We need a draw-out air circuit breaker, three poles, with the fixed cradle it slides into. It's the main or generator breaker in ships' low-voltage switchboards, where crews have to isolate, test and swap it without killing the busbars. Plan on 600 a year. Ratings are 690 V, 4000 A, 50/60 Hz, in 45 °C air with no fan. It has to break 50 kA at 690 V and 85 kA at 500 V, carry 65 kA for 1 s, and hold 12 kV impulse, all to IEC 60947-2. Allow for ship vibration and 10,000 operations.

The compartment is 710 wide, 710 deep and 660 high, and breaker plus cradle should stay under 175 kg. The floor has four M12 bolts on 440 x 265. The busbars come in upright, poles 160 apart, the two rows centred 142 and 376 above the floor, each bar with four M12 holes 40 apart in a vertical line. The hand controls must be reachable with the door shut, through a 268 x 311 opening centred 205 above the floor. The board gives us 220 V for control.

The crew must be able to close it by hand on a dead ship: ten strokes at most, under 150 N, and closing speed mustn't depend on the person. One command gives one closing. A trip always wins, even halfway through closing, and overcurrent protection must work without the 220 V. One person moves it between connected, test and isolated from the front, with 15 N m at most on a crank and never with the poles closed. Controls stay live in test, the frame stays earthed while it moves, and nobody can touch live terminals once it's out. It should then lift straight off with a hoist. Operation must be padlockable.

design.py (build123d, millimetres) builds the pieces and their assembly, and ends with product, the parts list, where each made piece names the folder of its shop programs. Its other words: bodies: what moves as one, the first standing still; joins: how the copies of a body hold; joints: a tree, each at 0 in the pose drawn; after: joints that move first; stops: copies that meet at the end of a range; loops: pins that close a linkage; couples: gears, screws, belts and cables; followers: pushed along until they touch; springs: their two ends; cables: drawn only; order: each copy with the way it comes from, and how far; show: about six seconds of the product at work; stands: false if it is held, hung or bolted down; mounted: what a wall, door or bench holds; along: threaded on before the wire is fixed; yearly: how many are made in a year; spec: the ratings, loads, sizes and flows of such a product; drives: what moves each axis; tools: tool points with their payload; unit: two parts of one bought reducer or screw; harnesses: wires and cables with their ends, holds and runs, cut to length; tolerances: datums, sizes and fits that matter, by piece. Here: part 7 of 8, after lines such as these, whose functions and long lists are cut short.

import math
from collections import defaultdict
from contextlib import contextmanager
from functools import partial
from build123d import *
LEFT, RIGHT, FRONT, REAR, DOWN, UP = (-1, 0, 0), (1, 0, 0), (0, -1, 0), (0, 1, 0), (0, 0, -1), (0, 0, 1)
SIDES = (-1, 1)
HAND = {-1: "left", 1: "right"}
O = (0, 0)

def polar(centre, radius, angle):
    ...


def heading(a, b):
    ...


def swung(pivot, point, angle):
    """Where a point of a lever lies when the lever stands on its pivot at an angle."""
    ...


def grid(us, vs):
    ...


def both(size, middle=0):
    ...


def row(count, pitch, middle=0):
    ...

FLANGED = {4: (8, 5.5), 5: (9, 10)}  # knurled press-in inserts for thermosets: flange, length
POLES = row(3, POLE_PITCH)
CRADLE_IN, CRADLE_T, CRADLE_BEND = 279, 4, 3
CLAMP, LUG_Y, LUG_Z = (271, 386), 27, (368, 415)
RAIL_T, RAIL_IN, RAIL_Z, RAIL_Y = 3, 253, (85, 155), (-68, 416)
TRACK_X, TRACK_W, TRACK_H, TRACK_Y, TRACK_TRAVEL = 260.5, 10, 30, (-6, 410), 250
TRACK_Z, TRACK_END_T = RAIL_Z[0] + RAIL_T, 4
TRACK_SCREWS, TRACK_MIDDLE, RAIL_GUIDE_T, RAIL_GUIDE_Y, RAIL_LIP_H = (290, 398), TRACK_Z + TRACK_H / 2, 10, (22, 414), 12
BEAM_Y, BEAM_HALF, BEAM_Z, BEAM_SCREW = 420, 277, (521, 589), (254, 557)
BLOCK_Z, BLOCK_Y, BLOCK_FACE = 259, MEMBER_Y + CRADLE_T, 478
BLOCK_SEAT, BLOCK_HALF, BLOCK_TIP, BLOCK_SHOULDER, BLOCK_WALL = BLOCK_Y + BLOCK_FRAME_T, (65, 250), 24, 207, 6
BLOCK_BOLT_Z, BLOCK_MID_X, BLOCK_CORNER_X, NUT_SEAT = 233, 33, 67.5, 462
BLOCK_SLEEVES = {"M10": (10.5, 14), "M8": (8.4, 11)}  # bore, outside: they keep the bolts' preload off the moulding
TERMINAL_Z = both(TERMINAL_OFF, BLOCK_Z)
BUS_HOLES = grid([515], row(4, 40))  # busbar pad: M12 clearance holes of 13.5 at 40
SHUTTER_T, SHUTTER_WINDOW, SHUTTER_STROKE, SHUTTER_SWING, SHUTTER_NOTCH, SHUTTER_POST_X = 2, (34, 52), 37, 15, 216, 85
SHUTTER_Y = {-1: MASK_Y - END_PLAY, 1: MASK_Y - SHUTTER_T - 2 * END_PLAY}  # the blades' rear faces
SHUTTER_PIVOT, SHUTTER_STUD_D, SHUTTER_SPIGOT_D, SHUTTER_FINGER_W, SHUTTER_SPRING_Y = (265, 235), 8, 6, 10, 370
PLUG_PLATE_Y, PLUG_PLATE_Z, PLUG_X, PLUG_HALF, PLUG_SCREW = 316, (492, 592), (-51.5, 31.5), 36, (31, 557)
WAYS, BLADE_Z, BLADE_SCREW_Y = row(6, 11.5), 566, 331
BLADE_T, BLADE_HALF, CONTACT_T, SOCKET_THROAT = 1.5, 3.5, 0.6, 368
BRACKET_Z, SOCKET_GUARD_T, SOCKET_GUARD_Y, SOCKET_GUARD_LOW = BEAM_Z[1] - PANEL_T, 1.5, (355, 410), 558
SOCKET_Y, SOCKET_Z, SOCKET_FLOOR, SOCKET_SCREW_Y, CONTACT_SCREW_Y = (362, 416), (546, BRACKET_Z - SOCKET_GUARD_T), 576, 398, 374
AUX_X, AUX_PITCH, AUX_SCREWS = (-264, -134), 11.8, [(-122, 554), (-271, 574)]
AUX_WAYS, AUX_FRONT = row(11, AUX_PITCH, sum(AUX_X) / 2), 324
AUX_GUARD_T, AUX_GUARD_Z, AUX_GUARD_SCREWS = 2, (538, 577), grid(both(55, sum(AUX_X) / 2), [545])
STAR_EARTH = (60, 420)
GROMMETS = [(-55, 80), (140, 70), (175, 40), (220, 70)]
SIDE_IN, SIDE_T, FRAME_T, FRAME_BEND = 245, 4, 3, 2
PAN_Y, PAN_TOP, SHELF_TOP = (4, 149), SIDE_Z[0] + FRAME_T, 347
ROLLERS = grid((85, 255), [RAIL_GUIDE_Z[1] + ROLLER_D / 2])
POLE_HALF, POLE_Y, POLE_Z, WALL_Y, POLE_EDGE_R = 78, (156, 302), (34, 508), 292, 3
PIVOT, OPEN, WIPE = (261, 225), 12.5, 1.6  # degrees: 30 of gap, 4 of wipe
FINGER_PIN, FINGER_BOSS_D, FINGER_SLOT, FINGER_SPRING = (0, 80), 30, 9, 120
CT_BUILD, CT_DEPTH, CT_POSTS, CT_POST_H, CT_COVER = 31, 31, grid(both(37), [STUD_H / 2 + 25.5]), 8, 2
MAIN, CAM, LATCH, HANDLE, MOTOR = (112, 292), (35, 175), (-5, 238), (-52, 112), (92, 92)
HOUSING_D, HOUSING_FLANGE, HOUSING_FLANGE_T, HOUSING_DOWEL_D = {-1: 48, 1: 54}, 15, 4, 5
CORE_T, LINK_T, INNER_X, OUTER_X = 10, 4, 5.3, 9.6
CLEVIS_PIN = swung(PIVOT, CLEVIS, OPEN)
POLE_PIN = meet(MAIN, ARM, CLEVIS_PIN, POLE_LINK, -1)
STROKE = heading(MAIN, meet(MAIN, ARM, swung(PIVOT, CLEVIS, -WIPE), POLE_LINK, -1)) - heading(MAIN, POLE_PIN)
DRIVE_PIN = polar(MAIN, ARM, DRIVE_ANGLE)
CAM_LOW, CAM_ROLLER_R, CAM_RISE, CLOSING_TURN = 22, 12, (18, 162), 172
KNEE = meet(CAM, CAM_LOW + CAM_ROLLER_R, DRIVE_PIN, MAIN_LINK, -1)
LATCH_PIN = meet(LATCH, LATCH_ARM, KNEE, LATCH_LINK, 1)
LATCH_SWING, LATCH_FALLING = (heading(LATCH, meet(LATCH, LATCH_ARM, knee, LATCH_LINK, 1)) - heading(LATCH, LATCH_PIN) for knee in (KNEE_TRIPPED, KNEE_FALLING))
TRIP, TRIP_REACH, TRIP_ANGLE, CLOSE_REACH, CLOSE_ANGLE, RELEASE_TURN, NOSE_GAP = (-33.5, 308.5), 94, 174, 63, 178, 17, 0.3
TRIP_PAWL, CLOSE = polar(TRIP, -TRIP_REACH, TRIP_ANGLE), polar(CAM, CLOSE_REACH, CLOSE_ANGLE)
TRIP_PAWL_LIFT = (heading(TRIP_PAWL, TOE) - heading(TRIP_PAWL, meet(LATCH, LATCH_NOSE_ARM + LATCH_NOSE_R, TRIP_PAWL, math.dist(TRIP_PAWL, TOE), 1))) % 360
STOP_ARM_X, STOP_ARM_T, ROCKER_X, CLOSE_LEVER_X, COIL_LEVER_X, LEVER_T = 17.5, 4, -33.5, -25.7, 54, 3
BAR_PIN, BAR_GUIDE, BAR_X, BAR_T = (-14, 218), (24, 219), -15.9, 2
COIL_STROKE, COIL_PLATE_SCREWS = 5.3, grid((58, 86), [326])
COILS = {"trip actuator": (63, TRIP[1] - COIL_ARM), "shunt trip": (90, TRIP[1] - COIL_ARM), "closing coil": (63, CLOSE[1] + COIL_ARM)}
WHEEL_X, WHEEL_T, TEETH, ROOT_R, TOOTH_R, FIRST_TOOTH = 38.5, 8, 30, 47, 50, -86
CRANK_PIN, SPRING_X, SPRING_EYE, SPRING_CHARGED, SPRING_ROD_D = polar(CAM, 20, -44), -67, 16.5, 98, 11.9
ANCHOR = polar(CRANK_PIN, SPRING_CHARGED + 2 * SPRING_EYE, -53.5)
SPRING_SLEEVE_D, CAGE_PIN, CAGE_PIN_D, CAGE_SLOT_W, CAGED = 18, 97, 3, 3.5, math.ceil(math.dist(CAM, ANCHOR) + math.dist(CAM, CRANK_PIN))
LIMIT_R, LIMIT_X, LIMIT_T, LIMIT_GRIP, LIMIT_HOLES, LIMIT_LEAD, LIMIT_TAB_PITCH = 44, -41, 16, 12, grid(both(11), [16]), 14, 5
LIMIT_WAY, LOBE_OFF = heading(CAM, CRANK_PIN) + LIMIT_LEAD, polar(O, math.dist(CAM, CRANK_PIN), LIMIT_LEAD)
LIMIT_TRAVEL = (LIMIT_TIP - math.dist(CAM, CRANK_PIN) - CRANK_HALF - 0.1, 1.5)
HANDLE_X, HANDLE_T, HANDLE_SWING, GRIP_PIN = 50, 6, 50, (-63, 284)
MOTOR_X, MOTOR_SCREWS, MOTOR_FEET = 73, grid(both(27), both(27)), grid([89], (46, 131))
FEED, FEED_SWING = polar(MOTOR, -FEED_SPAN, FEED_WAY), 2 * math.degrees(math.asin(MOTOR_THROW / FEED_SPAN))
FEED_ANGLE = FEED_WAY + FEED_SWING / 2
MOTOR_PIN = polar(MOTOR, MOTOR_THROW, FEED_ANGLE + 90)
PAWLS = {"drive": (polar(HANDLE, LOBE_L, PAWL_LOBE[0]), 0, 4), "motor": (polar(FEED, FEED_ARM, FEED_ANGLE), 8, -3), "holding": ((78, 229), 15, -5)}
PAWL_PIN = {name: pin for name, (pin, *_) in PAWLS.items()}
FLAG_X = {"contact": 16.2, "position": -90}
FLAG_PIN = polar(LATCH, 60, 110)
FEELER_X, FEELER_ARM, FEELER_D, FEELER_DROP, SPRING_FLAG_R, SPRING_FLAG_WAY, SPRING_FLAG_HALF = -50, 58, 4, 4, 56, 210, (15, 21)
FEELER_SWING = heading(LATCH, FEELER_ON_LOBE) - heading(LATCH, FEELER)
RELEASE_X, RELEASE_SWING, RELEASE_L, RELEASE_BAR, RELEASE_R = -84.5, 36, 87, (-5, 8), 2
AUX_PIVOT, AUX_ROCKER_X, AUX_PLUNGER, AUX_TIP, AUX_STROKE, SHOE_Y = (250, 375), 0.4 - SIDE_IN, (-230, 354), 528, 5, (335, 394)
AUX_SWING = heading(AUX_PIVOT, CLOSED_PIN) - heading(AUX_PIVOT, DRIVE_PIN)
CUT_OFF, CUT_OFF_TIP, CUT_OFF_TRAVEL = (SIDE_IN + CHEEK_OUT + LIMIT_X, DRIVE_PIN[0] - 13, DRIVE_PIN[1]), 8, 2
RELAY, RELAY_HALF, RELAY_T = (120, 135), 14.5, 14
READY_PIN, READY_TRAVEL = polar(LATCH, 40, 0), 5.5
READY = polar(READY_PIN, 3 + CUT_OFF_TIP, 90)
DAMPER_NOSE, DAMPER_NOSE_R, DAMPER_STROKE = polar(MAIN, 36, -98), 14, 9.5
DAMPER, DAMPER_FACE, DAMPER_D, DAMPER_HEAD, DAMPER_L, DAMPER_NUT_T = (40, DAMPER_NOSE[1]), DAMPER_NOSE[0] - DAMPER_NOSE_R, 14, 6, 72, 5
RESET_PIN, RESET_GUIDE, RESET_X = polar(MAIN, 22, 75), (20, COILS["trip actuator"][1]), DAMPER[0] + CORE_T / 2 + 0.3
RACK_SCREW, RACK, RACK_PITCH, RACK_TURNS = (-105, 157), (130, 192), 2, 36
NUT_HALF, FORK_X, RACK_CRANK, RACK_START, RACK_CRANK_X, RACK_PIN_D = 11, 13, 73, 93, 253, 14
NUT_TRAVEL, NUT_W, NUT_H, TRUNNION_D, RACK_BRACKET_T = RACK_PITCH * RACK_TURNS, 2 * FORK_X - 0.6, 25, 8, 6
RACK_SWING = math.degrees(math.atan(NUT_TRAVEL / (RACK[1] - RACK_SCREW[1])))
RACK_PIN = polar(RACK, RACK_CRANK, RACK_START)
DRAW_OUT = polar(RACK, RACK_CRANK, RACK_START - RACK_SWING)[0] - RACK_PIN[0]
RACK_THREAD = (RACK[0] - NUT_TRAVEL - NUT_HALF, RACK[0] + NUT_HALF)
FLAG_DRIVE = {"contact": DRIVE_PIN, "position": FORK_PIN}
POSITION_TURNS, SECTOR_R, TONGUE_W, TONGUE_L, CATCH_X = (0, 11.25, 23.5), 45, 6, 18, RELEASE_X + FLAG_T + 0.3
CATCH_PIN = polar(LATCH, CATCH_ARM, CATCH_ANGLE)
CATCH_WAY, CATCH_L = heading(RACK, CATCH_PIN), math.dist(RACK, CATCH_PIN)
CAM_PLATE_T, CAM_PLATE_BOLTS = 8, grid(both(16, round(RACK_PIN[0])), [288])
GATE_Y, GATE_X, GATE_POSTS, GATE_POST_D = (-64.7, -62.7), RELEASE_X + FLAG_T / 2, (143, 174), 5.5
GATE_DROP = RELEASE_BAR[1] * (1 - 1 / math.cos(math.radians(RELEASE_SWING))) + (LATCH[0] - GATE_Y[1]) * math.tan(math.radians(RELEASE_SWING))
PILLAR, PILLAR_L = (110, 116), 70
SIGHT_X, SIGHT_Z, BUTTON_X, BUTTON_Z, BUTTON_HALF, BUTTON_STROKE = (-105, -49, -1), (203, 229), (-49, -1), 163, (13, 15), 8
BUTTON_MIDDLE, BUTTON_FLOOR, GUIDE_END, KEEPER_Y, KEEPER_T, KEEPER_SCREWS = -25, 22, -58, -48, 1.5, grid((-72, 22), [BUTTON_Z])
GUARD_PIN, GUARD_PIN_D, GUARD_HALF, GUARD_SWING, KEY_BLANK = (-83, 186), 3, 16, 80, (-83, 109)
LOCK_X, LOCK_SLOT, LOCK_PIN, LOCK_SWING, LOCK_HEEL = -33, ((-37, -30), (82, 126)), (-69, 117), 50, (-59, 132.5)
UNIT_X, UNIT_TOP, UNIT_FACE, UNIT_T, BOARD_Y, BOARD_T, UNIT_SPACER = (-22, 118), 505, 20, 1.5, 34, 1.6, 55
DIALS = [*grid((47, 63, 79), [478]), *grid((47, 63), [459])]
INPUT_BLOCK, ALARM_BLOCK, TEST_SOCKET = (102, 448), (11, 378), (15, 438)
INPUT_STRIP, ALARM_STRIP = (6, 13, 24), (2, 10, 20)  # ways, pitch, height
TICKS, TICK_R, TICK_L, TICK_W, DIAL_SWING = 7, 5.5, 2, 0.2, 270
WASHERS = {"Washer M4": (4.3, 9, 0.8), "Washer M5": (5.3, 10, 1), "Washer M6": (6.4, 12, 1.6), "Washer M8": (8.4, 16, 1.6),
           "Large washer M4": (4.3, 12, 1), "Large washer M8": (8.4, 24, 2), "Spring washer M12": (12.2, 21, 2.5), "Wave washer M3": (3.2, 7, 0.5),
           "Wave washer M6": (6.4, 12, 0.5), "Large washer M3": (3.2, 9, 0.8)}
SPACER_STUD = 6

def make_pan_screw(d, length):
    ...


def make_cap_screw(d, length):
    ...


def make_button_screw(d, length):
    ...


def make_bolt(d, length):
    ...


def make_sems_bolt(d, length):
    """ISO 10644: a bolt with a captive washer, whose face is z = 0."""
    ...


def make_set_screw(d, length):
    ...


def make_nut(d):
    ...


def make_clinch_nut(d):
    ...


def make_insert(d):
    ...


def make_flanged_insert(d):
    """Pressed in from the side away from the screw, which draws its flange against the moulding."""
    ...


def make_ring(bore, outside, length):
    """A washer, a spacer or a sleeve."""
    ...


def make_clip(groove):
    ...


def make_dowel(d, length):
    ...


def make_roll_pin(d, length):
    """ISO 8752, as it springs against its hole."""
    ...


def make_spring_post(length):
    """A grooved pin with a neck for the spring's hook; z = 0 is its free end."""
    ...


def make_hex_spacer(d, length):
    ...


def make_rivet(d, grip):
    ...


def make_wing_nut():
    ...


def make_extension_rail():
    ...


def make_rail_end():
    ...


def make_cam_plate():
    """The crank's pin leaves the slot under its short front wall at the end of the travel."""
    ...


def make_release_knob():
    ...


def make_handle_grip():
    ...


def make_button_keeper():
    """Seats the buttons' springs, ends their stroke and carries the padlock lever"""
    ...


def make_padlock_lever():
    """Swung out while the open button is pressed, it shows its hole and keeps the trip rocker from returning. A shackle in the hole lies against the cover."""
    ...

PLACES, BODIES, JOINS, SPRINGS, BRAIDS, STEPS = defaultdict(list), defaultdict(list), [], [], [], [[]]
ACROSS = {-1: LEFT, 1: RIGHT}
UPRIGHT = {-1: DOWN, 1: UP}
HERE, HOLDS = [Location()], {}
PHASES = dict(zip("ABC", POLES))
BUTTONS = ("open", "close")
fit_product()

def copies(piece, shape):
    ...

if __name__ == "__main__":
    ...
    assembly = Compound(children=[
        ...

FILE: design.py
        *copies("Button keeper", make_button_keeper()),  # Button keeper
        *copies("Padlock lever", make_padlock_lever()),  # Padlock lever
        *copies("Cover screw", make_pan_screw(5, 10)),  # Cover screw
        *copies("Release knob", make_release_knob()),  # Release knob
        *copies("Handle grip", make_handle_grip()),  # Handle grip
        *copies("Extension rail", make_extension_rail()),  # Extension rail
        *copies("Rail end", make_rail_end()),  # Rail end
        *copies("Rail screw", make_cap_screw(6, 10)),  # Rail screw
        *copies("Cam plate", make_cam_plate()),  # Cam plate
        *copies("Bolt M10x50", make_bolt(10, 50)),  # Bolt M10x50
        *copies("Bolt M8x12", make_bolt(8, 12)),  # Bolt M8x12
        *copies("Bolt M8x20", make_bolt(8, 20)),  # Bolt M8x20
        *copies("Bolt M8x25", make_bolt(8, 25)),  # Bolt M8x25
        *copies("Bolt M8x50", make_bolt(8, 50)),  # Bolt M8x50
        *copies("Button screw M6x12", make_button_screw(6, 12)),  # Button screw M6x12
        *copies("Button screw M6x8", make_button_screw(6, 8)),  # Button screw M6x8
        *copies("Cap screw M12x35", make_cap_screw(12, 35)),  # Cap screw M12x35
        *copies("Cap screw M5x8", make_cap_screw(5, 8)),  # Cap screw M5x8
        *copies("Cap screw M6x10", make_cap_screw(6, 10)),  # Cap screw M6x10
        *copies("Cap screw M6x12", make_cap_screw(6, 12)),  # Cap screw M6x12
        *copies("Cap screw M6x25", make_cap_screw(6, 25)),  # Cap screw M6x25
        *copies("Clinch nut M5", make_clinch_nut(5)),  # Clinch nut M5
        *copies("Clinch nut M6", make_clinch_nut(6)),  # Clinch nut M6
        *copies("Clip 12", make_clip(12)),  # Clip 12
        *copies("Clip 4", make_clip(4)),  # Clip 4
        *copies("Clip 6", make_clip(6)),  # Clip 6
        *copies("Clip 8", make_clip(8)),  # Clip 8
        *copies("Clip 9", make_clip(9)),  # Clip 9
        *copies("Dowel 4x12", make_dowel(4, 12)),  # Dowel 4x12
        *copies("Dowel 5x10", make_dowel(HOUSING_DOWEL_D, 10)),  # Dowel 5x10
        *copies("Dowel 5x24", make_dowel(5, 24)),  # Dowel 5x24
        *copies("Dowel 6x32", make_dowel(6, 32)),  # Dowel 6x32
        *copies("Dowel 6x12", make_dowel(6, 12)),  # Dowel 6x12
        *copies("Dowel 6x16", make_dowel(6, 16)),  # Dowel 6x16
        *copies("Dowel 6x40", make_dowel(6, 40)),  # Dowel 6x40
        *copies("Dowel 6x55", make_dowel(6, 55)),  # Dowel 6x55
        *copies("Flanged insert M4", make_flanged_insert(4)),  # Flanged insert M4
        *copies("Flanged insert M5", make_flanged_insert(5)),  # Flanged insert M5
        *copies("Insert M3x4", make_insert(3)),  # Insert M3x4
        *copies("Insert M4x6", make_insert(4)),  # Insert M4x6
        *copies("Large washer M3", make_ring(*WASHERS["Large washer M3"])),  # Large washer M3
        *copies("Large washer M4", make_ring(*WASHERS["Large washer M4"])),  # Large washer M4
        *copies("Large washer M8", make_ring(*WASHERS["Large washer M8"])),  # Large washer M8
        *copies("Nut M10", make_nut(10)),  # Nut M10
        *copies("Nut M3", make_nut(3)),  # Nut M3

        *copies("Nut M4", make_nut(4)),  # Nut M4
        *copies("Nut M8", make_nut(8)),  # Nut M8
        *copies("Pan screw M3x16", make_pan_screw(3, 16)),  # Pan screw M3x16
        *copies("Pan screw M3x5", make_pan_screw(3, 5)),  # Pan screw M3x5
        *copies("Pan screw M4x10", make_pan_screw(4, 10)),  # Pan screw M4x10
        *copies("Pan screw M4x5", make_pan_screw(4, 5)),  # Pan screw M4x5
        *copies("Pan screw M4x6", make_pan_screw(4, 6)),  # Pan screw M4x6
        *copies("Pan screw M4x8", make_pan_screw(4, 8)),  # Pan screw M4x8
        *copies("Pan screw M5x10", make_pan_screw(5, 10)),  # Pan screw M5x10
        *copies("Pan screw M5x12", make_pan_screw(5, 12)),  # Pan screw M5x12
        *copies("Pan screw M5x16", make_pan_screw(5, 16)),  # Pan screw M5x16
        *copies("Pan screw M5x20", make_pan_screw(5, 20)),  # Pan screw M5x20
        *copies("Pan screw M5x6", make_pan_screw(5, 6)),  # Pan screw M5x6
        *copies("Rivet 3x4", make_rivet(3, 4)),  # Rivet 3x4
        *copies("Rivet 8x35", make_rivet(8, 35)),  # Rivet 8x35
        *copies("Roll pin 3x32", make_roll_pin(GUARD_PIN_D, 2 * GUARD_HALF)),  # Roll pin 3x32
        *copies("Roll pin 4x10", make_roll_pin(4, 10)),  # Roll pin 4x10
        *copies("Roll pin 4x14", make_roll_pin(4, 14)),  # Roll pin 4x14
        *copies("Roll pin 3x18", make_roll_pin(CAGE_PIN_D, SPRING_SLEEVE_D)),  # Roll pin 3x18
        *copies("Sems bolt M8x20", make_sems_bolt(8, 20)),  # Sems bolt M8x20
        *copies("Sems bolt M8x25", make_sems_bolt(8, 25)),  # Sems bolt M8x25
        *copies("Set screw M4x8", make_set_screw(4, 8)),  # Set screw M4x8
        *copies("Spacer M3x12", make_hex_spacer(3, 12)),  # Spacer M3x12
        *copies("Spacer M3x55", make_hex_spacer(3, 55)),  # Spacer M3x55
        *copies("Spacer M5x24", make_hex_spacer(5, 24)),  # Spacer M5x24
        *copies("Spacer M5x70", make_hex_spacer(5, 70)),  # Spacer M5x70
        *copies("Spring post 4x12", make_spring_post(12)),  # Spring post 4x12
        *copies("Spring post 4x16", make_spring_post(16)),  # Spring post 4x16
        *copies("Spring post 4x20", make_spring_post(20)),  # Spring post 4x20
        *copies("Spring post 4x36", make_spring_post(36)),  # Spring post 4x36
        *copies("Spring washer M12", make_ring(*WASHERS["Spring washer M12"])),  # Spring washer M12
        *copies("Washer M4", make_ring(*WASHERS["Washer M4"])),  # Washer M4
        *copies("Washer M5", make_ring(*WASHERS["Washer M5"])),  # Washer M5
        *copies("Washer M6", make_ring(*WASHERS["Washer M6"])),  # Washer M6
        *copies("Washer M8", make_ring(*WASHERS["Washer M8"])),  # Washer M8
        *copies("Wave washer M3", make_ring(*WASHERS["Wave washer M3"])),  # Wave washer M3
        *copies("Wave washer M6", make_ring(*WASHERS["Wave washer M6"])),  # Wave washer M6
        *copies("Weld nut M8", make_nut(8)),  # Weld nut M8
        *copies("Wing nut M6", make_wing_nut()),  # Wing nut M6
    ])


# ---------------------------------------------------------------- product
def made(material, finish, *names, **words):
    return {name: {"folder": name.lower().replace(" ", "_"), "material": material, "finish": finish, **words} for name in names}


def standard(kind, norm, finish="zinc steel"):
    return {name: {"bought": f"{norm} {name.split()[-1]}", "finish": finish} for name in PLACES if name.startswith(kind)}


def thread(male, d, pitch, start, end):
    return {"male": male, "d": d, "pitch": pitch, "from": list(start), "to": list(end)}


def hex_spacer(d, pitch, length):
    threads = [thread(True, d, pitch, (0, 0, 0), (0, 0, -SPACER_STUD)), thread(False, d, pitch, (0, 0, length), (0, 0, length - 2 * d - 1))]
    return {f"Spacer M{d}x{length}": {"bought": f"hexagon spacer M{d} x {length}, male-female", "material": "steel", "finish": "zinc steel", "threads": threads}}


def sems_bolt(d, pitch, length):
    threads = [thread(True, d, pitch, (0, 0, 0), (0, 0, WASHERS[f"Washer M{d}"][2] - length))]
    return {f"Sems bolt M{d}x{length}": {"bought": f"hexagon sems bolt ISO 10644 M{d}x{length}, 8.8", "material": "steel", "finish": "zinc steel", "threads": threads}}


def flanged_insert(d, pitch):
    flange, length = FLANGED[d]
    bought = f"flanged knurled press-in insert for thermosets, M{d} x {length}, flange {flange}"
    return {f"Flanged insert M{d}": {"bought": bought, "material": "brass C360", "finish": "brass", "threads": [thread(False, d, pitch, (0, 0, -length), (0, 0, 1))]}}


def solenoid(name, bought):
    return {name: {"bought": bought, "finish": "zinc steel", "grams": 130, "threads": [thread(True, 12, 1, (0, 0, 0), (0, 0, -6))]},
            f"{name} plunger": {"bought": bought, "finish": "steel", "grams": 25}}


def hinge(body, on, x, point, ends=None, **words):
    return {"name": body, "type": "hinge", "on": on, "moves": body, "at": [x, *point], "axis": list(RIGHT), **({"range": list(ends)} if ends else {}), **words}


def slide(body, on, at, way, ends, **words):
    return {"name": body, "type": "slide", "on": on, "moves": body, "at": list(at), "axis": list(way), "range": list(ends), **words}


def loop(first, second, x, point, **words):
    return {"between": [first, second], "at": [x, *point], "axis": list(RIGHT), **words}


def stop(joint, at, *between):
    return {"joint": joint, "at": at, "between": list(between)}


def follower(joint, toward, *between):
    return {"joint": joint, "between": list(between), "toward": toward}


def screw_ends(on, ways, y, z):
    """Ring terminals under the screws of some of the twelve control ways."""
    return rings(on, 3, {str(way): [CONTROL_WAYS[way], y, z] for way in ways}, REAR, UP)


def coil_tabs(name):
    x, z = COILS[name]
    return {"on": f"{name.capitalize()}-1", "by": "spade 4.8", "at": [x, PAN_Y[0] + 57, z], "out": list(REAR), "row": list(UP), "pitch": 10}


def solder_tabs(on, x, y, levels):
    """Tabs that point to the front, by name and height."""
    pins = {name: [x, y, z] for name, z in levels}
    return {"on": on, "by": "solder", "at": [x, y, sum(z for *_, z in pins.values()) / len(pins)], "out": list(FRONT), "row": list(UP), "pins": pins}


def cut_off_ends(contact):
    x, y, z = CUT_OFF
    return solder_tabs("Cut-off switch-1", x + 3, y - 29, zip("12", row(4, 7, z)[2 * contact:]))


def relay_ends():
    return solder_tabs("Anti-pump relay-1", SIDE_IN - RELAY_T / 2, RELAY[0] - RELAY_HALF - 7, zip(("A1", "A2", "NO", "NC", "COM"), row(5, 6, RELAY[1])))


def rings(on, size, pins, out, up):
    """Ring terminals under screws at these points."""
    middle = [sum(parts) / len(pins) for parts in zip(*pins.values())]
    return {"on": on, "by": f"ring M{size}", "at": middle, "out": list(out), "row": list(up), "pins": pins}


def input_ends(*names):
    """Ways of the trip unit's input strip, from the top: the three transformers, their star point, and the trip actuator's plus and minus."""
    ways, pitch, height = INPUT_STRIP
    levels = dict(zip(("KA", "KB", "KC", "N", "TP", "TN"), row(ways, -pitch, INPUT_BLOCK[1])))
    return rings("Input terminals-1", 4, {name: [INPUT_BLOCK[0], BOARD_Y - height + 3, levels[name]] for name in names}, RIGHT, FRONT)


def alarm_ends():
    ways, pitch, height = ALARM_STRIP
    return rings("Alarm terminals-1", 3, {f"AL{k}": [x, BOARD_Y - height + 3, ALARM_BLOCK[1]] for k, x in enumerate(row(ways, pitch, ALARM_BLOCK[0]), 1)}, DOWN, FRONT)


def transformer_ends(number, x):
    pins = {f"S{k}": [x + u, POLE_Y[1] + CT_POST_H, TERMINAL_Z[0] - v] for k, (u, v) in enumerate(CT_POSTS, 1)}
    return rings(f"Transformer case-{number}", 4, pins, DOWN, REAR)


def tied(*way):
    return {"via": list(way), "cover": "ties"}


def sleeved(*way):
    return {"via": list(way), "cover": "grey sleeve"}


def later(entries):
    """Ends or holds that are closed once the trip unit is in."""
    return {name: entry | {"after": "@trip unit"} for name, entry in entries.items()}


def holds(*names):
    return {name: HOLDS[name] for name in names}


def through(grommet):
    return [[*GROMMETS[grommet], SHELF_TOP + rise] for rise in (14, -16)]


def panel_tail(net, length, end, *points):
    """The end of one of the switchboard's wires."""
    return {"name": f"Panel tail {net}", "ends": {"lug": end, "panel": {"by": "open", "at": [end["at"][0] - 10, 394, 596], "out": list(FRONT)}},
            "runs": [["lug", length, *points, "panel"]], "wires": [[net, "lug.1", "panel.1", "1.5 mm2 white", 0.9]]}


CONTROL_WAYS = dict(enumerate((x + way for x in PLUG_X for way in WAYS), 1))
CONTROL_NETS = {1: "M1", 2: "M2", 3: "C1", 4: "C2", 5: "AL1", 6: "AL2", 9: "T1", 10: "T2"}
CONTROL_WIRE, SIGNAL_WIRE, TRANSFORMER_WIRE = "0.75 mm2 grey", "0.5 mm2 blue", "1.0 mm2 grey"
YELLOW_ZINC, BLACK_PAINT, BLACK_PLASTIC = "#d0cdb6 zinc steel", "#1f2024 paint", "#26282c plastic"
BACKSTOP = "one-way ball bearing (sprag clutch) CSK 20, 20 x 47 x 14, 50 N m, 100 N m peak"
SHOCK_ABSORBER = "hydraulic shock absorber M14 x 1.5, stroke 10, 30 J, self-compensating"
CLAMP_TURNS = 40 * 360
UNLOCKED = {"clamp screw left": CLAMP_TURNS, "clamp screw right": CLAMP_TURNS, "open button": BUTTON_STROKE, "release lever": RELEASE_SWING}
RACKED_OUT = RACK_TURNS * 360
LATCHED, TRIPPED = {"trip latch": 0, "main shaft": STROKE}, {"trip latch": LATCH_SWING, "main shaft": 0}

product = {
    "name": "draw-out air circuit breaker, three poles, 4000 A",
    "yearly": 600,
    "pieces": {
        **made("steel DC01", YELLOW_ZINC, "Cradle side left", "Cradle side right", "Post left", "Post right", "Rail left", "Rail right", "Floor channel", "Block bar", "Head member",
               "Top beam", "Crank holder", "Crank hook", "Socket bracket", "Plug plate", "Base pan", "Shelf", "Lower tie", "Upper tie", "Mechanism frame left", "Mechanism frame right",
               "Motor bracket", "Catch bar", "Reset link", "Switch rocker", "Trip case", "Button keeper", "Shutter bracket"),
        **made("steel DC01", "nickel", "Arc runner"),
        **made("mild steel S235", YELLOW_ZINC, "Side plate", "Clamp nut", "Clamp block", "Extension rail", "Rail end", "Rail guide", "Rail lip", "Nut strip", "Bearing housing",
               "Crank bearing housing", "Coil plate", "Trip lever", "Closing lever", "Trip coil lever", "Closing coil lever", "Trip rocker", "Contact flag link", "Position flag link",
               "Interlock link", "Interlock stud", "Stop bar", "Stop pad", "Damper block", "Reset stud"),
        **made("structural steel S355", YELLOW_ZINC, "Main shaft", "Pole lever", "Main link", "Latch link", "Racking shaft", "Racking fork", "Racking crank", "Cam plate", "Handle arm", "Spring crank",
               "Shutter lever", "Racking bracket", "Damper lever"),
        **made("structural steel S355", "zinc steel", "Guide pin", "Roller axle", "Spring anchor", "Rocker stud", "Feed stud", "Pawl stud", "Anchor shaft", "Handle shaft", "Handle stop", "Racking pin",
               "Racking sleeve", "Guide sleeve", "Shutter stud", "Shutter post", set=True),
        **made("free-cutting steel 11SMnPb30", "zinc steel", "Frame spacer", "Thrust collar", "Flag pin", "Fork pin", "Reset pin"),
        **made("steel C45", "zinc steel", "Roller", "Latch shaft", "Trip pawl shaft", "Spring rod", "Spring sleeve", "Motor crank", "Pawl pin", "Switch pin", "Spring bar"),
        **made("alloy steel 42CrMo4", "blackened steel", "Cam shaft", "Closing cam", "Stop arm", "Trip latch", "Trip pawl", "Ratchet wheel", "Drive pawl", "Motor pawl", "Holding pawl", "Feed lever", "Cam roller",
               "Crank pin", "Link pin", "Knee pin", "Drive pin", "Trip shaft", "Closing shaft"),
        **made("steel C45", "zinc steel", "Racking screw", threads=[thread(True, 16, RACK_PITCH, (0, 0, RACK_THREAD[0]), (0, 0, RACK_THREAD[1]))]),
        **made("phosphor bronze", "bronze", "Racking nut", threads=[thread(False, 16, RACK_PITCH, (0, -NUT_HALF, 0), (0, NUT_HALF, 0))]),
        **made("phosphor bronze", "bronze", "Shaft bush"),
        **made("phosphor bronze", "silver", "Socket contact", flexible=True),
        **made("copper CuCr1Zr", "silver", "Earth spring"),
        **made("brass C260", "silver", "Plug blade"),
        **made("copper ETP", "silver", "Terminal", "Pole stud", "Upper plate", "Lower plate", "Main finger", "Arcing finger", "Cluster finger", "Earth bar", "Earth block"),
        **made("silver contact AgNi", "silver", "Fixed tip", "Moving tip"),
        **made("tungsten-copper contact", "copper", "Fixed arcing tip", "Moving arcing tip"),
        **made("stainless steel 304", "stainless steel", "Block frame", "Terminal angle left", "Terminal angle right", "Contact cage", "Clevis ear", "Pivot bracket", "Pivot shaft", "Finger pin",
               "Cluster plate", "Vent screen"),
        **made("stainless steel 304", "stainless steel", "Cluster pin", "Cluster post", set=True),
        **made("steel DC01", "zinc steel", "Splitter plate", "Arc horn", set=True),
        **made("steel DC01", "zinc steel", "Vent frame", "Padlock lever"),
        **made("steel DC01", BLACK_PAINT, "Front plate", "Lower cover", "Neck half", "Trip face", "Release lever", "Crank gate"),
        **made("steel DC01", "#d8d2bc paint", "State flag", "Spring flag", "Spring flag lever"),
        **made("spring steel", "blackened steel", "Closing spring", "Inner closing spring", "Opening spring", "Contact spring", "Arcing spring", "Return spring", "Reset spring", "Handle spring", "Button spring", "Shutter spring"),
        **made("stainless spring steel 301", "stainless steel", "Cluster spring"),
        **made("SMC", BLACK_PLASTIC, "Terminal block", "Pole base", "Barrier"),
        **made("BMC", "#464a52 plastic", "Arc chute", "Spring seat"),
        **made("GPO-3 laminate", "#8c3a2e plastic", "Chute liner", "Shutter mask", "Shutter blade"),
        **made("G10 laminate", "#a9b48a plastic", "Pole link"),
        **made("PBT-GF30 V0", "#3b3e45 plastic", "Control socket", "Control plug", "Transformer case"),
        **made("PC-ABS V0", BLACK_PLASTIC, "Control cover", "Handle grip"),
        "Open button": {"folder": "button", "material": "PC-ABS V0", "finish": "#b0342c plastic"},
        "Close button": {"folder": "button", "material": "PC-ABS V0", "finish": "#2f7a4a plastic"},
        **made("PC", "clear", "Trip window", "Sight pane", "Terminal guard", "Socket guard", "Guard frame", "Button guard left", "Button guard right"),
        **made("rubber PU", "#c9a23a plastic", "Stop buffer"),
        **made("PVC", BLACK_PLASTIC, "Neck strip"),
        **made("TPE", BLACK_PLASTIC, "Release knob"),
        **made("grain-oriented electrical steel", "steel", "Transformer core"),
        **made("copper winding", "copper", "Transformer winding"),
        **made("cast epoxy", "#6b4a2e plastic", "Transformer potting"),
        **made("FR4", "green plastic", "Trip board"),
        **standard("Bolt", "ISO4017"), **standard("Nut M", "ISO4032"), **standard("Cap screw", "ISO4762"), **standard("Pan screw", "ISO7045"), **standard("Button screw", "ISO7380"),
        **standard("Washer", "ISO7089"), **standard("Clip", "DIN6799"), **standard("Dowel", "ISO2338"), **standard("Rivet", "RIVET"), **standard("Wing nut", "DIN315"),
        **standard("Set screw", "ISO4026"), **standard("Wave washer", "DIN137"), **standard("Clinch nut", "CLINCH"), **standard("Insert", "INSERT", "brass"),
        **{name: {"bought": f"grooved pin with neck DIN 1469 {name.split()[-1]}", "material": "steel", "finish": "zinc steel"} for name in PLACES if name.startswith("Spring post")},
        **{name: {"bought": f"slotted spring pin ISO 8752 {name.split()[-1]}", "material": "spring steel", "finish": "blackened steel"} for name in PLACES if name.startswith("Roll pin")},
        **hex_spacer(3, 0.5, 12), **hex_spacer(3, 0.5, UNIT_SPACER), **hex_spacer(5, 0.8, 24), **hex_spacer(5, 0.8, PILLAR_L),
        **sems_bolt(8, 1.25, 20), **sems_bolt(8, 1.25, 25), **flanged_insert(4, 0.7), **flanged_insert(5, 0.8),
        "Tapping screw": {"bought": "TAPPING 2.9x9.5"},
        "Barrier screw": {"bought": "TAPPING 4.8x19"},
        "Cover screw": {"bought": "ISO7045 M5x10", "finish": "blackened steel"},
        "Rail screw": {"bought": "ISO4762 M6x10", "finish": "zinc steel"},
        "Holder stud": {"bought": "STUD M6x20"},
        "Large washer M3": {"bought": "large washer ISO 7093, 3.2 x 9 x 0.8", "material": "steel", "finish": "zinc steel"},
        "Large washer M4": {"bought": "large washer ISO 7093, 4.3 x 12 x 1", "material": "steel", "finish": "zinc steel"},
        "Large washer M8": {"bought": "large washer ISO 7093, 8.4 x 24 x 2", "material": "steel", "finish": "zinc steel"},
        "Spring washer M12": {"bought": "lock washer DIN 127, 12.2 x 21 x 2.5", "material": "steel", "finish": "zinc steel"},
        **{f"Block sleeve {size}": {"bought": f"distance sleeve {bore} x {outside} x {NUT_SEAT - BLOCK_SEAT}", "material": "steel", "finish": "zinc steel"}
           for size, (bore, outside) in BLOCK_SLEEVES.items()},
        "Float sleeve": {"bought": "distance sleeve 4.2 x 6 x 2.5", "material": "steel", "finish": "zinc steel"},
        "Cover spacer": {"bought": "distance sleeve 5.3 x 10 x 7", "material": "steel", "finish": "zinc steel"},
        "Flag spacer": {"bought": "distance sleeve 10.2 x 16 x 3", "material": "steel", "finish": "zinc steel"},
        "Pawl sleeve": {"bought": "distance sleeve 10.2 x 14 x 20.5", "material": "steel", "finish": "zinc steel"},
        "Wheel spacer": {"bought": "distance ring 20.2 x 26 x 2", "material": "steel", "finish": "steel"},
        "Cam key": {"bought": "parallel key DIN 6885 B, 8 x 7 x 10", "material": "steel C45", "finish": "steel"},
        "Wheel key": {"bought": "parallel key DIN 6885 B, 6 x 6 x 8", "material": "steel C45", "finish": "steel"},
        "Bearing outer ring": {"bought": "BEARING 6004"},
        "Bearing inner ring": {"bought": "BEARING 6004"},
        "Backstop outer ring": {"bought": BACKSTOP, "material": "steel", "finish": "steel", "grams": 85},
        "Backstop inner ring": {"bought": BACKSTOP, "material": "steel", "finish": "steel", "grams": 25},
        "Opening damper": {"bought": SHOCK_ABSORBER, "finish": "blackened steel", "grams": 55, "threads": [thread(True, DAMPER_D, 1.5, (0, 0, -DAMPER_HEAD), (0, 0, -DAMPER_L))]},
        "Opening damper plunger": {"bought": SHOCK_ABSORBER, "finish": "steel", "grams": 10},
        "Damper nut": {"bought": "thin lock nut M14 x 1.5, 17 across flats", "material": "steel", "finish": "zinc steel", "threads": [thread(False, DAMPER_D, 1.5, (0, 0, 0), (0, 0, DAMPER_NUT_T))]},
        "Weld nut M8": {"bought": "ISO4032 M8", "material": "stainless steel 304", "finish": "stainless steel"},
        "Grommet": {"bought": "grommet for a hole of 16 in 3 sheet, bore 10", "material": "rubber", "finish": "black rubber"},
        "Tie mount": {"bought": "screw-on cable tie mount", "material": "PA6", "finish": "white plastic"},
        "Auxiliary switch": {"bought": "auxiliary switch bank, 11 changeover contacts, 250 V 5 A", "finish": "#44474e plastic", "grams": 420,
                             "threads": [*[thread(False, 4, 0.7, (x, BEAM_Y, z), (x, BEAM_Y - 3, z)) for x, z in AUX_SCREWS],
                                         *[thread(False, 3, 0.5, (x, AUX_FRONT, z), (x, AUX_FRONT + 6, z)) for x, z in AUX_GUARD_SCREWS]]},
        "Auxiliary switch plunger": {"bought": "auxiliary switch bank, 11 changeover contacts, 250 V 5 A", "finish": "black plastic", "grams": 3},
        "Gear motor": {"bought": "gear motor 220 V 90 W, suppressed, 120 rpm, 5 N m", "finish": "dark grey paint", "grams": 1580,
                       "threads": [thread(False, 5, 0.8, (u, v, 0), (u, v, 12)) for u, v in MOTOR_SCREWS]},
        "Gear motor shaft": {"bought": "gear motor 220 V 90 W, suppressed, 120 rpm, 5 N m", "finish": "steel", "grams": 20},
        **solenoid("Trip actuator", "magnet-held trip solenoid, spring-fired 40 to 30 N, release 24 V 3 W, sprung reset collar, 25 x 50"),
        **solenoid("Shunt trip", "push solenoid 220 V 200 W pulse, 25 x 50, long rod"),
        **solenoid("Closing coil", "push solenoid 220 V 200 W pulse, 25 x 50"),
        "Limit switch": {"bought": "plunger limit switch, two break contacts and one make contact, 250 V 10 A", "finish": "black plastic", "grams": 16},
        "Limit switch plunger": {"bought": "plunger limit switch, two break contacts and one make contact, 250 V 10 A", "finish": "steel", "grams": 4},
        "Ready switch": {"bought": "plunger switch, one break contact, 250 V 5 A, overtravel 7", "finish": "black plastic", "grams": 16},
        "Ready switch plunger": {"bought": "plunger switch, one break contact, 250 V 5 A, overtravel 7", "finish": "steel", "grams": 5},
        "Cut-off switch": {"bought": "plunger switch, two break contacts, 250 V 5 A, overtravel 7", "finish": "black plastic", "grams": 20},
        "Cut-off switch plunger": {"bought": "plunger switch, two break contacts, 250 V 5 A, overtravel 7", "finish": "steel", "grams": 5},
        "Anti-pump relay": {"bought": "flange relay, one changeover contact 250 V 10 A, coil 220 V, solder tabs", "finish": "#55575e plastic", "grams": 20},
        "Input terminals": {"bought": "barrier terminal strip, 6 ways at 13, 300 V 20 A", "finish": "#55575e plastic", "grams": 35},
        "Alarm terminals": {"bought": "barrier terminal strip, 2 ways at 10, 300 V 10 A", "finish": "#b9b5a8 plastic", "grams": 9},
        "Input transformer": {"bought": "potted current transformer for boards, 5 A to 50 mA, 1.5 VA, 27 x 22 x 22", "finish": "blue plastic", "grams": 45},
        "Test socket": {"bought": "shrouded test header, 5 ways", "finish": "white plastic", "grams": 2},
        "Dial switch": {"bought": "setting potentiometer 100k with 7 detents, 10 x 10", "finish": "blue plastic", "grams": 1.5},
        "Dial": {"bought": "setting potentiometer 100k with 7 detents, 10 x 10", "finish": "light grey plastic", "grams": 0.5},
    },
    "bodies": dict(BODIES),
    "joins": JOINS,
    "joints": [
        slide("breaker", "cradle", (CRADLE_IN - RAIL_T - RAIL_GUIDE_T / 2, *ROLLERS[0]), FRONT, (0, DRAW_OUT)) | {"name": "draw-out"},  # the racking stroke; at its end the cranks leave their slots, and the breaker rolls on by hand
        *[slide(f"extension rail {HAND[side]}", "cradle", (side * TRACK_X, TRACK_SCREWS[0], TRACK_Z), FRONT, (0, TRACK_TRAVEL)) for side in SIDES],
        *[slide(f"clamp screw {HAND[side]}", "cradle", (side * CLAMP[0], LUG_Y, CLAMP[1]), FRONT, (0, CLAMP_TURNS), pitch=1.75, comes_out=True) | {"type": "screw"} for side in SIDES],
        *[joint for side in SIDES for joint in (
            hinge(f"shutter lever {HAND[side]}", "cradle", side * SHUTTER_PIVOT[0], (SHUTTER_PIVOT[1], BLOCK_Z), (0, SHUTTER_SWING), axis=list(UPRIGHT[side])),
            slide(f"shutter {HAND[side]}", "cradle", (0, SHUTTER_Y[side] - SHUTTER_T / 2, BLOCK_Z), ACROSS[-side], (0, SHUTTER_STROKE)))],
        hinge("release lever", "breaker", RELEASE_X + 1, LATCH, (0, RELEASE_SWING), after={"open button": BUTTON_STROKE}),
        slide("crank gate", "breaker", (GATE_X, sum(GATE_Y) / 2, GATE_POSTS[1]), DOWN, (0, GATE_DROP + 0.1)),
        hinge("catch bar", "release lever", CATCH_X + 1, CATCH_PIN, (-RELEASE_SWING - 1, 1)),
        hinge("racking screw", "breaker", RACK_SCREW[0], (RACK_THREAD[1], RACK_SCREW[1]), (0, RACKED_OUT), axis=list(REAR), after=UNLOCKED),
        slide("racking nut", "breaker", (RACK_SCREW[0], RACK[0], RACK_SCREW[1]), FRONT, (0, NUT_TRAVEL)),
        hinge("racking shaft", "breaker", 0, RACK, (-RACK_SWING, 0)),
        hinge("handle", "breaker", HANDLE_X, HANDLE, (0, HANDLE_SWING)),
        hinge("motor", "breaker", MOTOR_X, MOTOR),
        hinge("feed lever", "breaker", HANDLE_X, FEED, (-FEED_SWING - 0.1, 0.1)),
        *[hinge(f"{name} pawl", on, WHEEL_X + WHEEL_T / 2, PAWL_PIN[name], ends) for name, on, ends in
          (("drive", "handle", (-53, 2)), ("motor", "feed lever", (-3, 16)), ("holding", "breaker", (-3, 3)))],
        hinge("cam shaft", "breaker", 0, CAM, (0, 360), after={"close button": BUTTON_STROKE, "open button": BUTTON_STROKE, **TRIPPED}),
        slide("limit switch", "breaker", (LIMIT_X, *polar(CAM, LIMIT_R, LIMIT_WAY)), (0, *polar(O, -1, LIMIT_WAY)), LIMIT_TRAVEL),
        hinge("spring sleeve", "breaker", SPRING_X, ANCHOR, (-10, 10)),
        slide("spring rod", "spring sleeve", (SPRING_X, *CRANK_PIN), (0, *polar(O, 1, heading(ANCHOR, CRANK_PIN))), (-1, 40)),
        hinge("main shaft", "breaker", 0, MAIN, (0, STROKE), after={"cam shaft": CAM_RISE[0], "trip latch": 0}),
        hinge("switch rocker", "breaker", AUX_ROCKER_X + LINK_T / 2, AUX_PIVOT, (0, AUX_SWING + 0.1)),
        slide("auxiliary switch", "cradle", (*AUX_PLUNGER, AUX_TIP + 16), UP, (0, AUX_STROKE + 1)),
        slide("cut-off switch", "breaker", CUT_OFF, REAR, (0, CUT_OFF_TRAVEL)),
        slide("opening damper", "breaker", (DAMPER[0], DAMPER_FACE - 20, DAMPER[1]), REAR, (0, DAMPER_STROKE)),
        hinge("reset link", "main shaft", RESET_X + 1, RESET_PIN, (-STROKE - 3, 1)),
        hinge("main link", "main shaft", 0, DRIVE_PIN, (-60, 40)),
        hinge("trip latch", "breaker", 0, LATCH, (LATCH_SWING, 0), after={"open button": BUTTON_STROKE, "main shaft": 0}),
        hinge("trip pawl", "breaker", 0, TRIP_PAWL, (-TRIP_PAWL_LIFT - 0.5, 0)),
        hinge("latch link", "trip latch", 0, LATCH_PIN, (-5, 70)),
        *[joint for phase, x in PHASES.items() for joint in (
            hinge(f"pole link {phase}", "main shaft", x, POLE_PIN, (-75, 0)),
            hinge(f"cage {phase}", "breaker", x, PIVOT, (-OPEN - WIPE, 0)),
            hinge(f"main fingers {phase}", f"cage {phase}", x, swung(PIVOT, FINGER_PIN, OPEN), (0, 5.5)),
            hinge(f"arcing fingers {phase}", f"cage {phase}", x, swung(PIVOT, FINGER_PIN, OPEN), (0, 5.5)))],
        *[slide(f"{name} button", "breaker", (x, GUIDE_END, BUTTON_Z), REAR, (0, BUTTON_STROKE)) for name, x in zip(BUTTONS, BUTTON_X)],
        *[hinge(f"{name} guard", "breaker", x, GUARD_PIN, (-GUARD_SWING, 0), holds_by="hand") for name, x in zip(BUTTONS, BUTTON_X)],
        hinge("padlock lever", "breaker", LOCK_X + 1, LOCK_PIN, (-LOCK_SWING, 0), after={"open button": BUTTON_STROKE}, holds_by=["Wave washer M3-1", "Padlock lever-1"]),
        hinge("trip rocker", "breaker", ROCKER_X + 1, LATCH, (0, 7)),
        slide("ready switch", "breaker", (LIMIT_X, *READY), UP, (0, READY_TRAVEL)),
        hinge("trip shaft", "breaker", 0, TRIP, (-19, 0)),
        hinge("closing shaft", "breaker", 0, CLOSE, (0, 19)),
        hinge("interlock link", "main shaft", BAR_X + 1, DRIVE_PIN, (-STROKE, 1)),
        *[slide(name, "breaker", (x, PAN_Y[0], z), FRONT, (0, COIL_STROKE), **({"after": {"cam shaft": CAM_RISE[0], **LATCHED}} if name == "trip actuator" else {}))
          for name, (x, z) in COILS.items()],
        *[joint for name, x in FLAG_X.items() for joint in (
            hinge(f"{name} flag", "breaker", x + 1, LATCH, (-40, 40)),
            hinge(f"{name} flag link", f"{name} flag", x + 1, FLAG_PIN, (-60, 60)))],
        hinge("spring flag", "breaker", FEELER_X + 1, LATCH, (FEELER_SWING - 1, 0)),
        *[hinge(f"dial {k + 1}", "breaker", x, (BOARD_Y - 5, z), both(DIAL_SWING / 2), axis=list(REAR), holds_by=[f"Dial switch-{k + 1}", f"Dial-{k + 1}"]) for k, (x, z) in enumerate(DIALS)],
    ],
    "loops": [
        loop("racking shaft", "racking nut", RACK_SCREW[0], (RACK[0], RACK_SCREW[1]), type="slot", along=list(DOWN)),
        loop("cradle", "racking shaft", CRADLE_IN - CAM_PLATE_T / 2, RACK_PIN, type="slot", along=list(DOWN)),
        loop("catch bar", "racking shaft", CATCH_X + 1, RACK, type="slot", along=[0, *polar(O, 1, CATCH_WAY)]),
        loop("feed lever", "motor", HANDLE_X, MOTOR_PIN, type="slot", along=[0, *polar(O, 1, FEED_ANGLE)]),
        loop("spring rod", "cam shaft", SPRING_X, CRANK_PIN),
        loop("switch rocker", "main shaft", AUX_ROCKER_X + LINK_T / 2, DRIVE_PIN, type="slot", along=[0, *polar(O, 1, heading(DRIVE_PIN, AUX_PIVOT))]),
        loop("latch link", "main link", 0, KNEE),
        loop("interlock link", "breaker", BAR_X + 1, BAR_GUIDE, type="slot", along=[0, *polar(O, 1, heading(DRIVE_PIN, BAR_GUIDE))]),
        loop("reset link", "breaker", RESET_X + 1, RESET_GUIDE, type="slot", along=list(FRONT)),
        *[loop(f"pole link {phase}", f"cage {phase}", x, CLEVIS_PIN) for phase, x in PHASES.items()],
        *[loop(f"{name} flag link", body, FLAG_X[name], FLAG_DRIVE[name]) for name, body in (("contact", "main shaft"), ("position", "racking shaft"))],
    ],
    "couples": [{"follows": "racking nut", "drive": "racking screw", "ratio": RACK_PITCH / 360, "between": ["Racking nut-1", "Racking screw-1"]}],
    "followers": [
        follower("crank gate", 1, "Crank gate-1", "Release lever-1"),
        follower("closing shaft", -1, "Dowel 6x40-1", "Close button-1"),
        follower("trip rocker", -1, "Dowel 6x40-4", "Open button-1"),
        follower("trip shaft", 1, "Trip lever-1", "Trip rocker-1"),
        follower("trip pawl", 1, "Trip pawl-1", "Trip latch-1"),
        *[follower(f"shutter lever {HAND[side]}", 1, f"Shutter lever-{k}", f"Side plate-{k}") for k, side in enumerate(SIDES, 1)],
        *[follower(f"shutter {HAND[side]}", 1, f"Shutter blade-{k}", f"Shutter lever-{k}") for k, side in enumerate(SIDES, 1)],
        follower("limit switch", 1, "Limit switch plunger-1", "Spring crank-1"),
        follower("spring flag", 1, "Dowel 4x12-1", "Spring crank-1"),
        follower("auxiliary switch", -1, "Auxiliary switch plunger-1", "Switch rocker-1"),
        follower("cut-off switch", 1, "Cut-off switch plunger-1", "Switch pin-2"),
        follower("ready switch", -1, "Ready switch plunger-1", "Dowel 6x16-1"),
        follower("opening damper", 1, "Opening damper plunger-1", "Damper lever-1"),
        *[follower(f"{name} pawl", 1, f"{name.capitalize()} pawl-1", "Ratchet wheel-1") for name in PAWLS],
        *[follower(f"main fingers {phase}", -1, f"Moving tip-{8 * k + 1}", f"Fixed tip-{2 * k + 1}") for k, phase in enumerate(PHASES)],
        *[follower(f"arcing fingers {phase}", -1, f"Moving arcing tip-{2 * k + 1}", f"Fixed arcing tip-{k + 1}") for k, phase in enumerate(PHASES)],
    ],

    "stops": [
        *[stop(f"extension rail {HAND[side]}", at, f"Rail screw-{side + number}", f"Rail guide-{k}") for k, side in enumerate(SIDES, 1) for at, number in ((0, 3), (TRACK_TRAVEL, 2))],
        *[stop(f"{name} button", at, f"{name.capitalize()} button-1", other) for name in BUTTONS for at, other in ((0, "Control cover-1"), (BUTTON_STROKE, "Button keeper-1"))],
        *[stop(f"shutter {HAND[side]}", SHUTTER_STROKE, f"Shutter blade-{k}", "Shutter stud-1") for k, side in enumerate(SIDES, 1)],
        stop("racking screw", 0, "Racking nut-1", "Racking bracket-1"),
        stop("racking screw", RACKED_OUT, "Racking nut-1", "Thrust collar-1"),
        stop("release lever", 0, "Release lever-1", "Control cover-1"),
        stop("release lever", RELEASE_SWING, "Release knob-1", "Control cover-1"),
        *[stop("padlock lever", at, "Padlock lever-1", "Control cover-1") for at in (-LOCK_SWING, 0)],
        stop("main shaft", 0, "Stop pad-1", "Stop buffer-1"),
        *[stop("handle", at, "Handle arm-1", "Handle stop-1") for at in (0, HANDLE_SWING)],
    ],
    "springs": SPRINGS,
    # Main circuit, 690 V 4000 A a pole: upper terminal, cluster, stud, tips, ten fingers, thirty braids, lower stud in its transformer, cluster, lower terminal.
    # Control supply, 220 V from the switchboard, fused there at 6 A, through the control sockets and plugs:
    #   ways 1 and 2: limit switch and charging motor, 0.5 A; ways 3 and 4: closing coil, 0.9 A; both by the closing harness;
    #   ways 5 and 6: the trip unit's alarm contact, 0.5 A, by the closing harness; ways 9 and 10: shunt trip, 0.9 A, by the shunt trip harness.
    #   The closing coil is fed through the anti-pump relay's break contact, the limit switch (made when charged) and the ready switch (made unless held tripped).
    #   A command picks the relay up through the limit switch whenever the spring isn't charged, and through the cut-off switch while the poles are closed;
    #   it holds itself until the command ends, so that one command gives one stroke at most. The cut-off switch's other contact cuts the shunt trip off when the poles are open.
    # Trip supply: the three transformers, 5 A each and in earthed star, feed the trip board by the transformers harness; it charges its store to 24 V
    #   and releases the trip actuator's magnet, 0.13 A for 30 ms, by the trip actuator harness.
    # Earth: bolt on each post, cradle side, earth block, jaw of two earth springs, earth bar (88 mm2 of copper on each side), side plate.
    "cables": BRAIDS,
    "harnesses": [
        {"name": "Closing", "after": "@plug plate",
         "ends": {"plug": screw_ends("Control plug-1", range(1, 4), BLADE_SCREW_Y, BLADE_Z + BLADE_T), "plug right": screw_ends("Control plug-1", range(4, 7), BLADE_SCREW_Y, BLADE_Z + BLADE_T),
                  "coil": coil_tabs("closing coil"), "relay": alarm_ends(), "pump": relay_ends(), "switch": cut_off_ends(0),
                  "motor": {"on": "Gear motor-1", "by": "lead", "at": [MOTOR_X + 130, *MOTOR], "out": list(RIGHT)},
                  "limit": {"on": "Limit switch-1", "by": "solder", "at": [LIMIT_X + 3, *polar(CAM, LIMIT_R + 29, LIMIT_WAY)],
                            "out": [0, *polar(O, 1, LIMIT_WAY)], "row": [0, *polar(O, 1, LIMIT_WAY + 90)], "pitch": LIMIT_TAB_PITCH},
                  "ready": {"on": "Ready switch-1", "by": "solder", "at": [LIMIT_X + 3, *polar(READY, 29, 90)], "out": list(UP), "row": list(REAR), "pitch": 12}},
         "holds": holds("rear", "side left", "shelf 1", "shelf 2", "shelf 3", "shelf left", "shelf right", "frame", "bridge 5", "side low", "alarm", "coils") | {"fork": {"at": [-104, 330, 590], "along": list(LEFT)}},
         "runs": [["plug", 52, [-73, 347, 579], "fork"], ["plug right", 86, [-38, 347, 579], [-60, 333, 590], "fork"],
                  tied("fork", 165, [-119, 330, 576], [-124, 324, 510], "rear", 245, [-230, 328, 458], [-241.5, 295, 446], "side left",
                       140, [-232, 108, 400], "shelf left", 70, "shelf 1", 121, "shelf 2", 111, "shelf 3"),
                  tied("shelf 1", 220, *through(0), "frame", 135, [-38, 106, 150], "limit"),
                  tied("frame", 125, [-46, 72, 280], [-42, 52, 306], "ready"),
                  tied("shelf 1", 155, [-45, 110, 356], "alarm", 85, [-25, 12, 353], "relay"),
                  tied("shelf 3", 215, *through(1), [120, 20, 290], "coils", 155, [100, 60, 215], [80, 92, 200], "coil"),
                  tied("shelf 3", 65, "shelf right", 190, *through(3), "bridge 5", 105, "side low", 105, "motor"),
                  tied("bridge 5", 45, "switch"),
                  tied("side low", 90, "pump")],
         "wires": [["M1", "plug.1", "limit.1", CONTROL_WIRE, 0.5], ["M3", "limit.2", "motor.1", CONTROL_WIRE, 0.5], ["M2", "motor.2", "plug.2", CONTROL_WIRE, 0.5],
                   ["C1", "plug.3", "pump.COM", CONTROL_WIRE, 0.9], ["C3", "pump.NC", "limit.3", CONTROL_WIRE, 0.9],
                   ["C5", "limit.4", "ready.1", CONTROL_WIRE, 0.9], ["C6", "ready.2", "coil.1", CONTROL_WIRE, 0.9],
                   ["C1", "switch.1", "limit.5", SIGNAL_WIRE, 0.01], ["C4", "limit.6", "pump.A1", SIGNAL_WIRE, 0.01],
                   ["C2", "coil.2", "pump.A2", CONTROL_WIRE, 0.9], ["C2", "pump.A2", "plug right.4", CONTROL_WIRE, 0.9],
                   ["C1", "pump.COM", "switch.1", SIGNAL_WIRE, 0.01], ["C4", "switch.2", "pump.A1", SIGNAL_WIRE, 0.01], ["C4", "pump.NO", "switch.2", SIGNAL_WIRE, 0.01],
                   ["AL1", "plug right.5", "relay.AL1", SIGNAL_WIRE, 0.5], ["AL2", "relay.AL2", "plug right.6", SIGNAL_WIRE, 0.5]]},
        {"name": "Shunt trip", "after": "@plug plate",
         "ends": {"plug": screw_ends("Control plug-2", (9, 10), BLADE_SCREW_Y, BLADE_Z + BLADE_T), "coil": coil_tabs("shunt trip"), "switch": cut_off_ends(1)},
         "holds": holds("plate 1", "plate 2", "side right", "shelf under"),
         "runs": [tied("plug", 105, [34, 347, 579], [48, 336, 590], [75, 330, 588], "plate 1", 113, "plate 2", 305, [240, 326, 520], [241.5, 323, 456], [241.5, 290, 446], "side right",
                       245, [205, 60, 425], *through(2), "shelf under", 115, [112, 62, 326], [104, 92, 304], "coil"),
                  tied("shelf under", 170, [200, 40, 290], "switch")],
         "wires": [["T1", "plug.9", "switch.1", CONTROL_WIRE, 0.9], ["T3", "switch.2", "coil.1", CONTROL_WIRE, 0.9], ["T2", "coil.2", "plug.10", CONTROL_WIRE, 0.9]]},
        {"name": "Transformers", "after": "Earth bar-2",
         "ends": later({**{phase: transformer_ends(k, x) for k, (phase, x) in enumerate(PHASES.items(), 1)}, "unit": input_ends("KA", "KB", "KC", "N"),
                        "frame": rings("Side plate-2", 4, {"E": [SIDE_IN, *STAR_EARTH]}, UP, LEFT)}),
         "holds": holds("bridge 1", "bridge 2", "bridge 3", "bridge 4", "side high") | later(holds("low 1", "low 2", "low 3")),
         "runs": [sleeved("A", 100, "low 1", 165, [0, 318, 40], "low 2", 108, [135, 318, 30], "low 3", 115, [232, 316, 62], "bridge 1", 125, "bridge 2", 125, "bridge 3",
                          125, "bridge 4", 100, [236, 100, 450], "side high", 160, [210, 30, 475], [160, 18, 464], "unit"),
                  sleeved("B", 100, "low 2"),
                  sleeved("side high", 80, "frame"),
                  sleeved("C", 140, [225, 318, 66], "bridge 1")],
         "wires": [*[[f"K{phase}", f"{phase}.S1", f"unit.K{phase}", TRANSFORMER_WIRE, 5] for phase in PHASES],
                   *[["N", start, end, TRANSFORMER_WIRE, 5] for start, end in (("A.S2", "B.S2"), ("B.S2", "C.S2"), ("C.S2", "unit.N"), ("unit.N", "frame.E"))]]},
        {"name": "Trip actuator", "after": "@trip unit",
         "ends": {"unit": input_ends("TP", "TN"), "coil": coil_tabs("trip actuator")},
         "runs": [{"via": ["unit", 232, [138, 30, 400], *through(1), [90, 86, 316], "coil"], "cover": "twisted"}],
         "wires": [["TP", "unit.TP", "coil.1", "0.5 mm2 red", 0.13], ["TN", "coil.2", "unit.TN", "0.5 mm2 black", 0.13]]},
        *[panel_tail(net, 61, {"on": f"Socket contact-{way}", "by": "ring M3", "at": [CONTROL_WAYS[way], CONTACT_SCREW_Y, SOCKET_FLOOR + CONTACT_T], "out": list(FRONT), "row": list(UP)},
                     [CONTROL_WAYS[way], SOCKET_GUARD_Y[0] - 1, BRACKET_Z]) for way, net in CONTROL_NETS.items()],
        *[panel_tail(f"A{k + 1}", 72, {"on": "Auxiliary switch-1", "by": "ferrule", "at": [x, 336, 567], "out": list(UP)}) for k, x in enumerate(AUX_WAYS[:7])],
    ],
    "drives": [
        {"joint": "motor", "by": ["Gear motor-1", "Gear motor shaft-1"], "rated": 5, "peak": 10, "speed": 720, "brake": False},
        *[{"joint": name, "by": [f"{name.capitalize()}-1", f"{name.capitalize()} plunger-1"], "rated": rated, "peak": peak, "speed": 400, "brake": False}
          for name, (rated, peak) in zip(COILS, ((30, 40), (25, 35), (25, 35)))],
    ],
    "tools": [{"on": f"Terminal-{k + 1}", "at": [x, BUS_HOLES[0][0], z], "payload_kg": 15} for k, (x, z) in enumerate(grid(POLES, TERMINAL_Z))],  # the busbars' weight
    "stands": False,
    "mounted": ["Floor channel-1", "Floor channel-2"],
    "order": STEPS[0],
    # The housings are screwed to their frames on a mandrel through both bores, and their dowel holes are then reamed through both pieces.
    "tolerances": {"together": [["Bearing housing", "Mechanism frame right"], ["Crank bearing housing", "Mechanism frame left"]]},
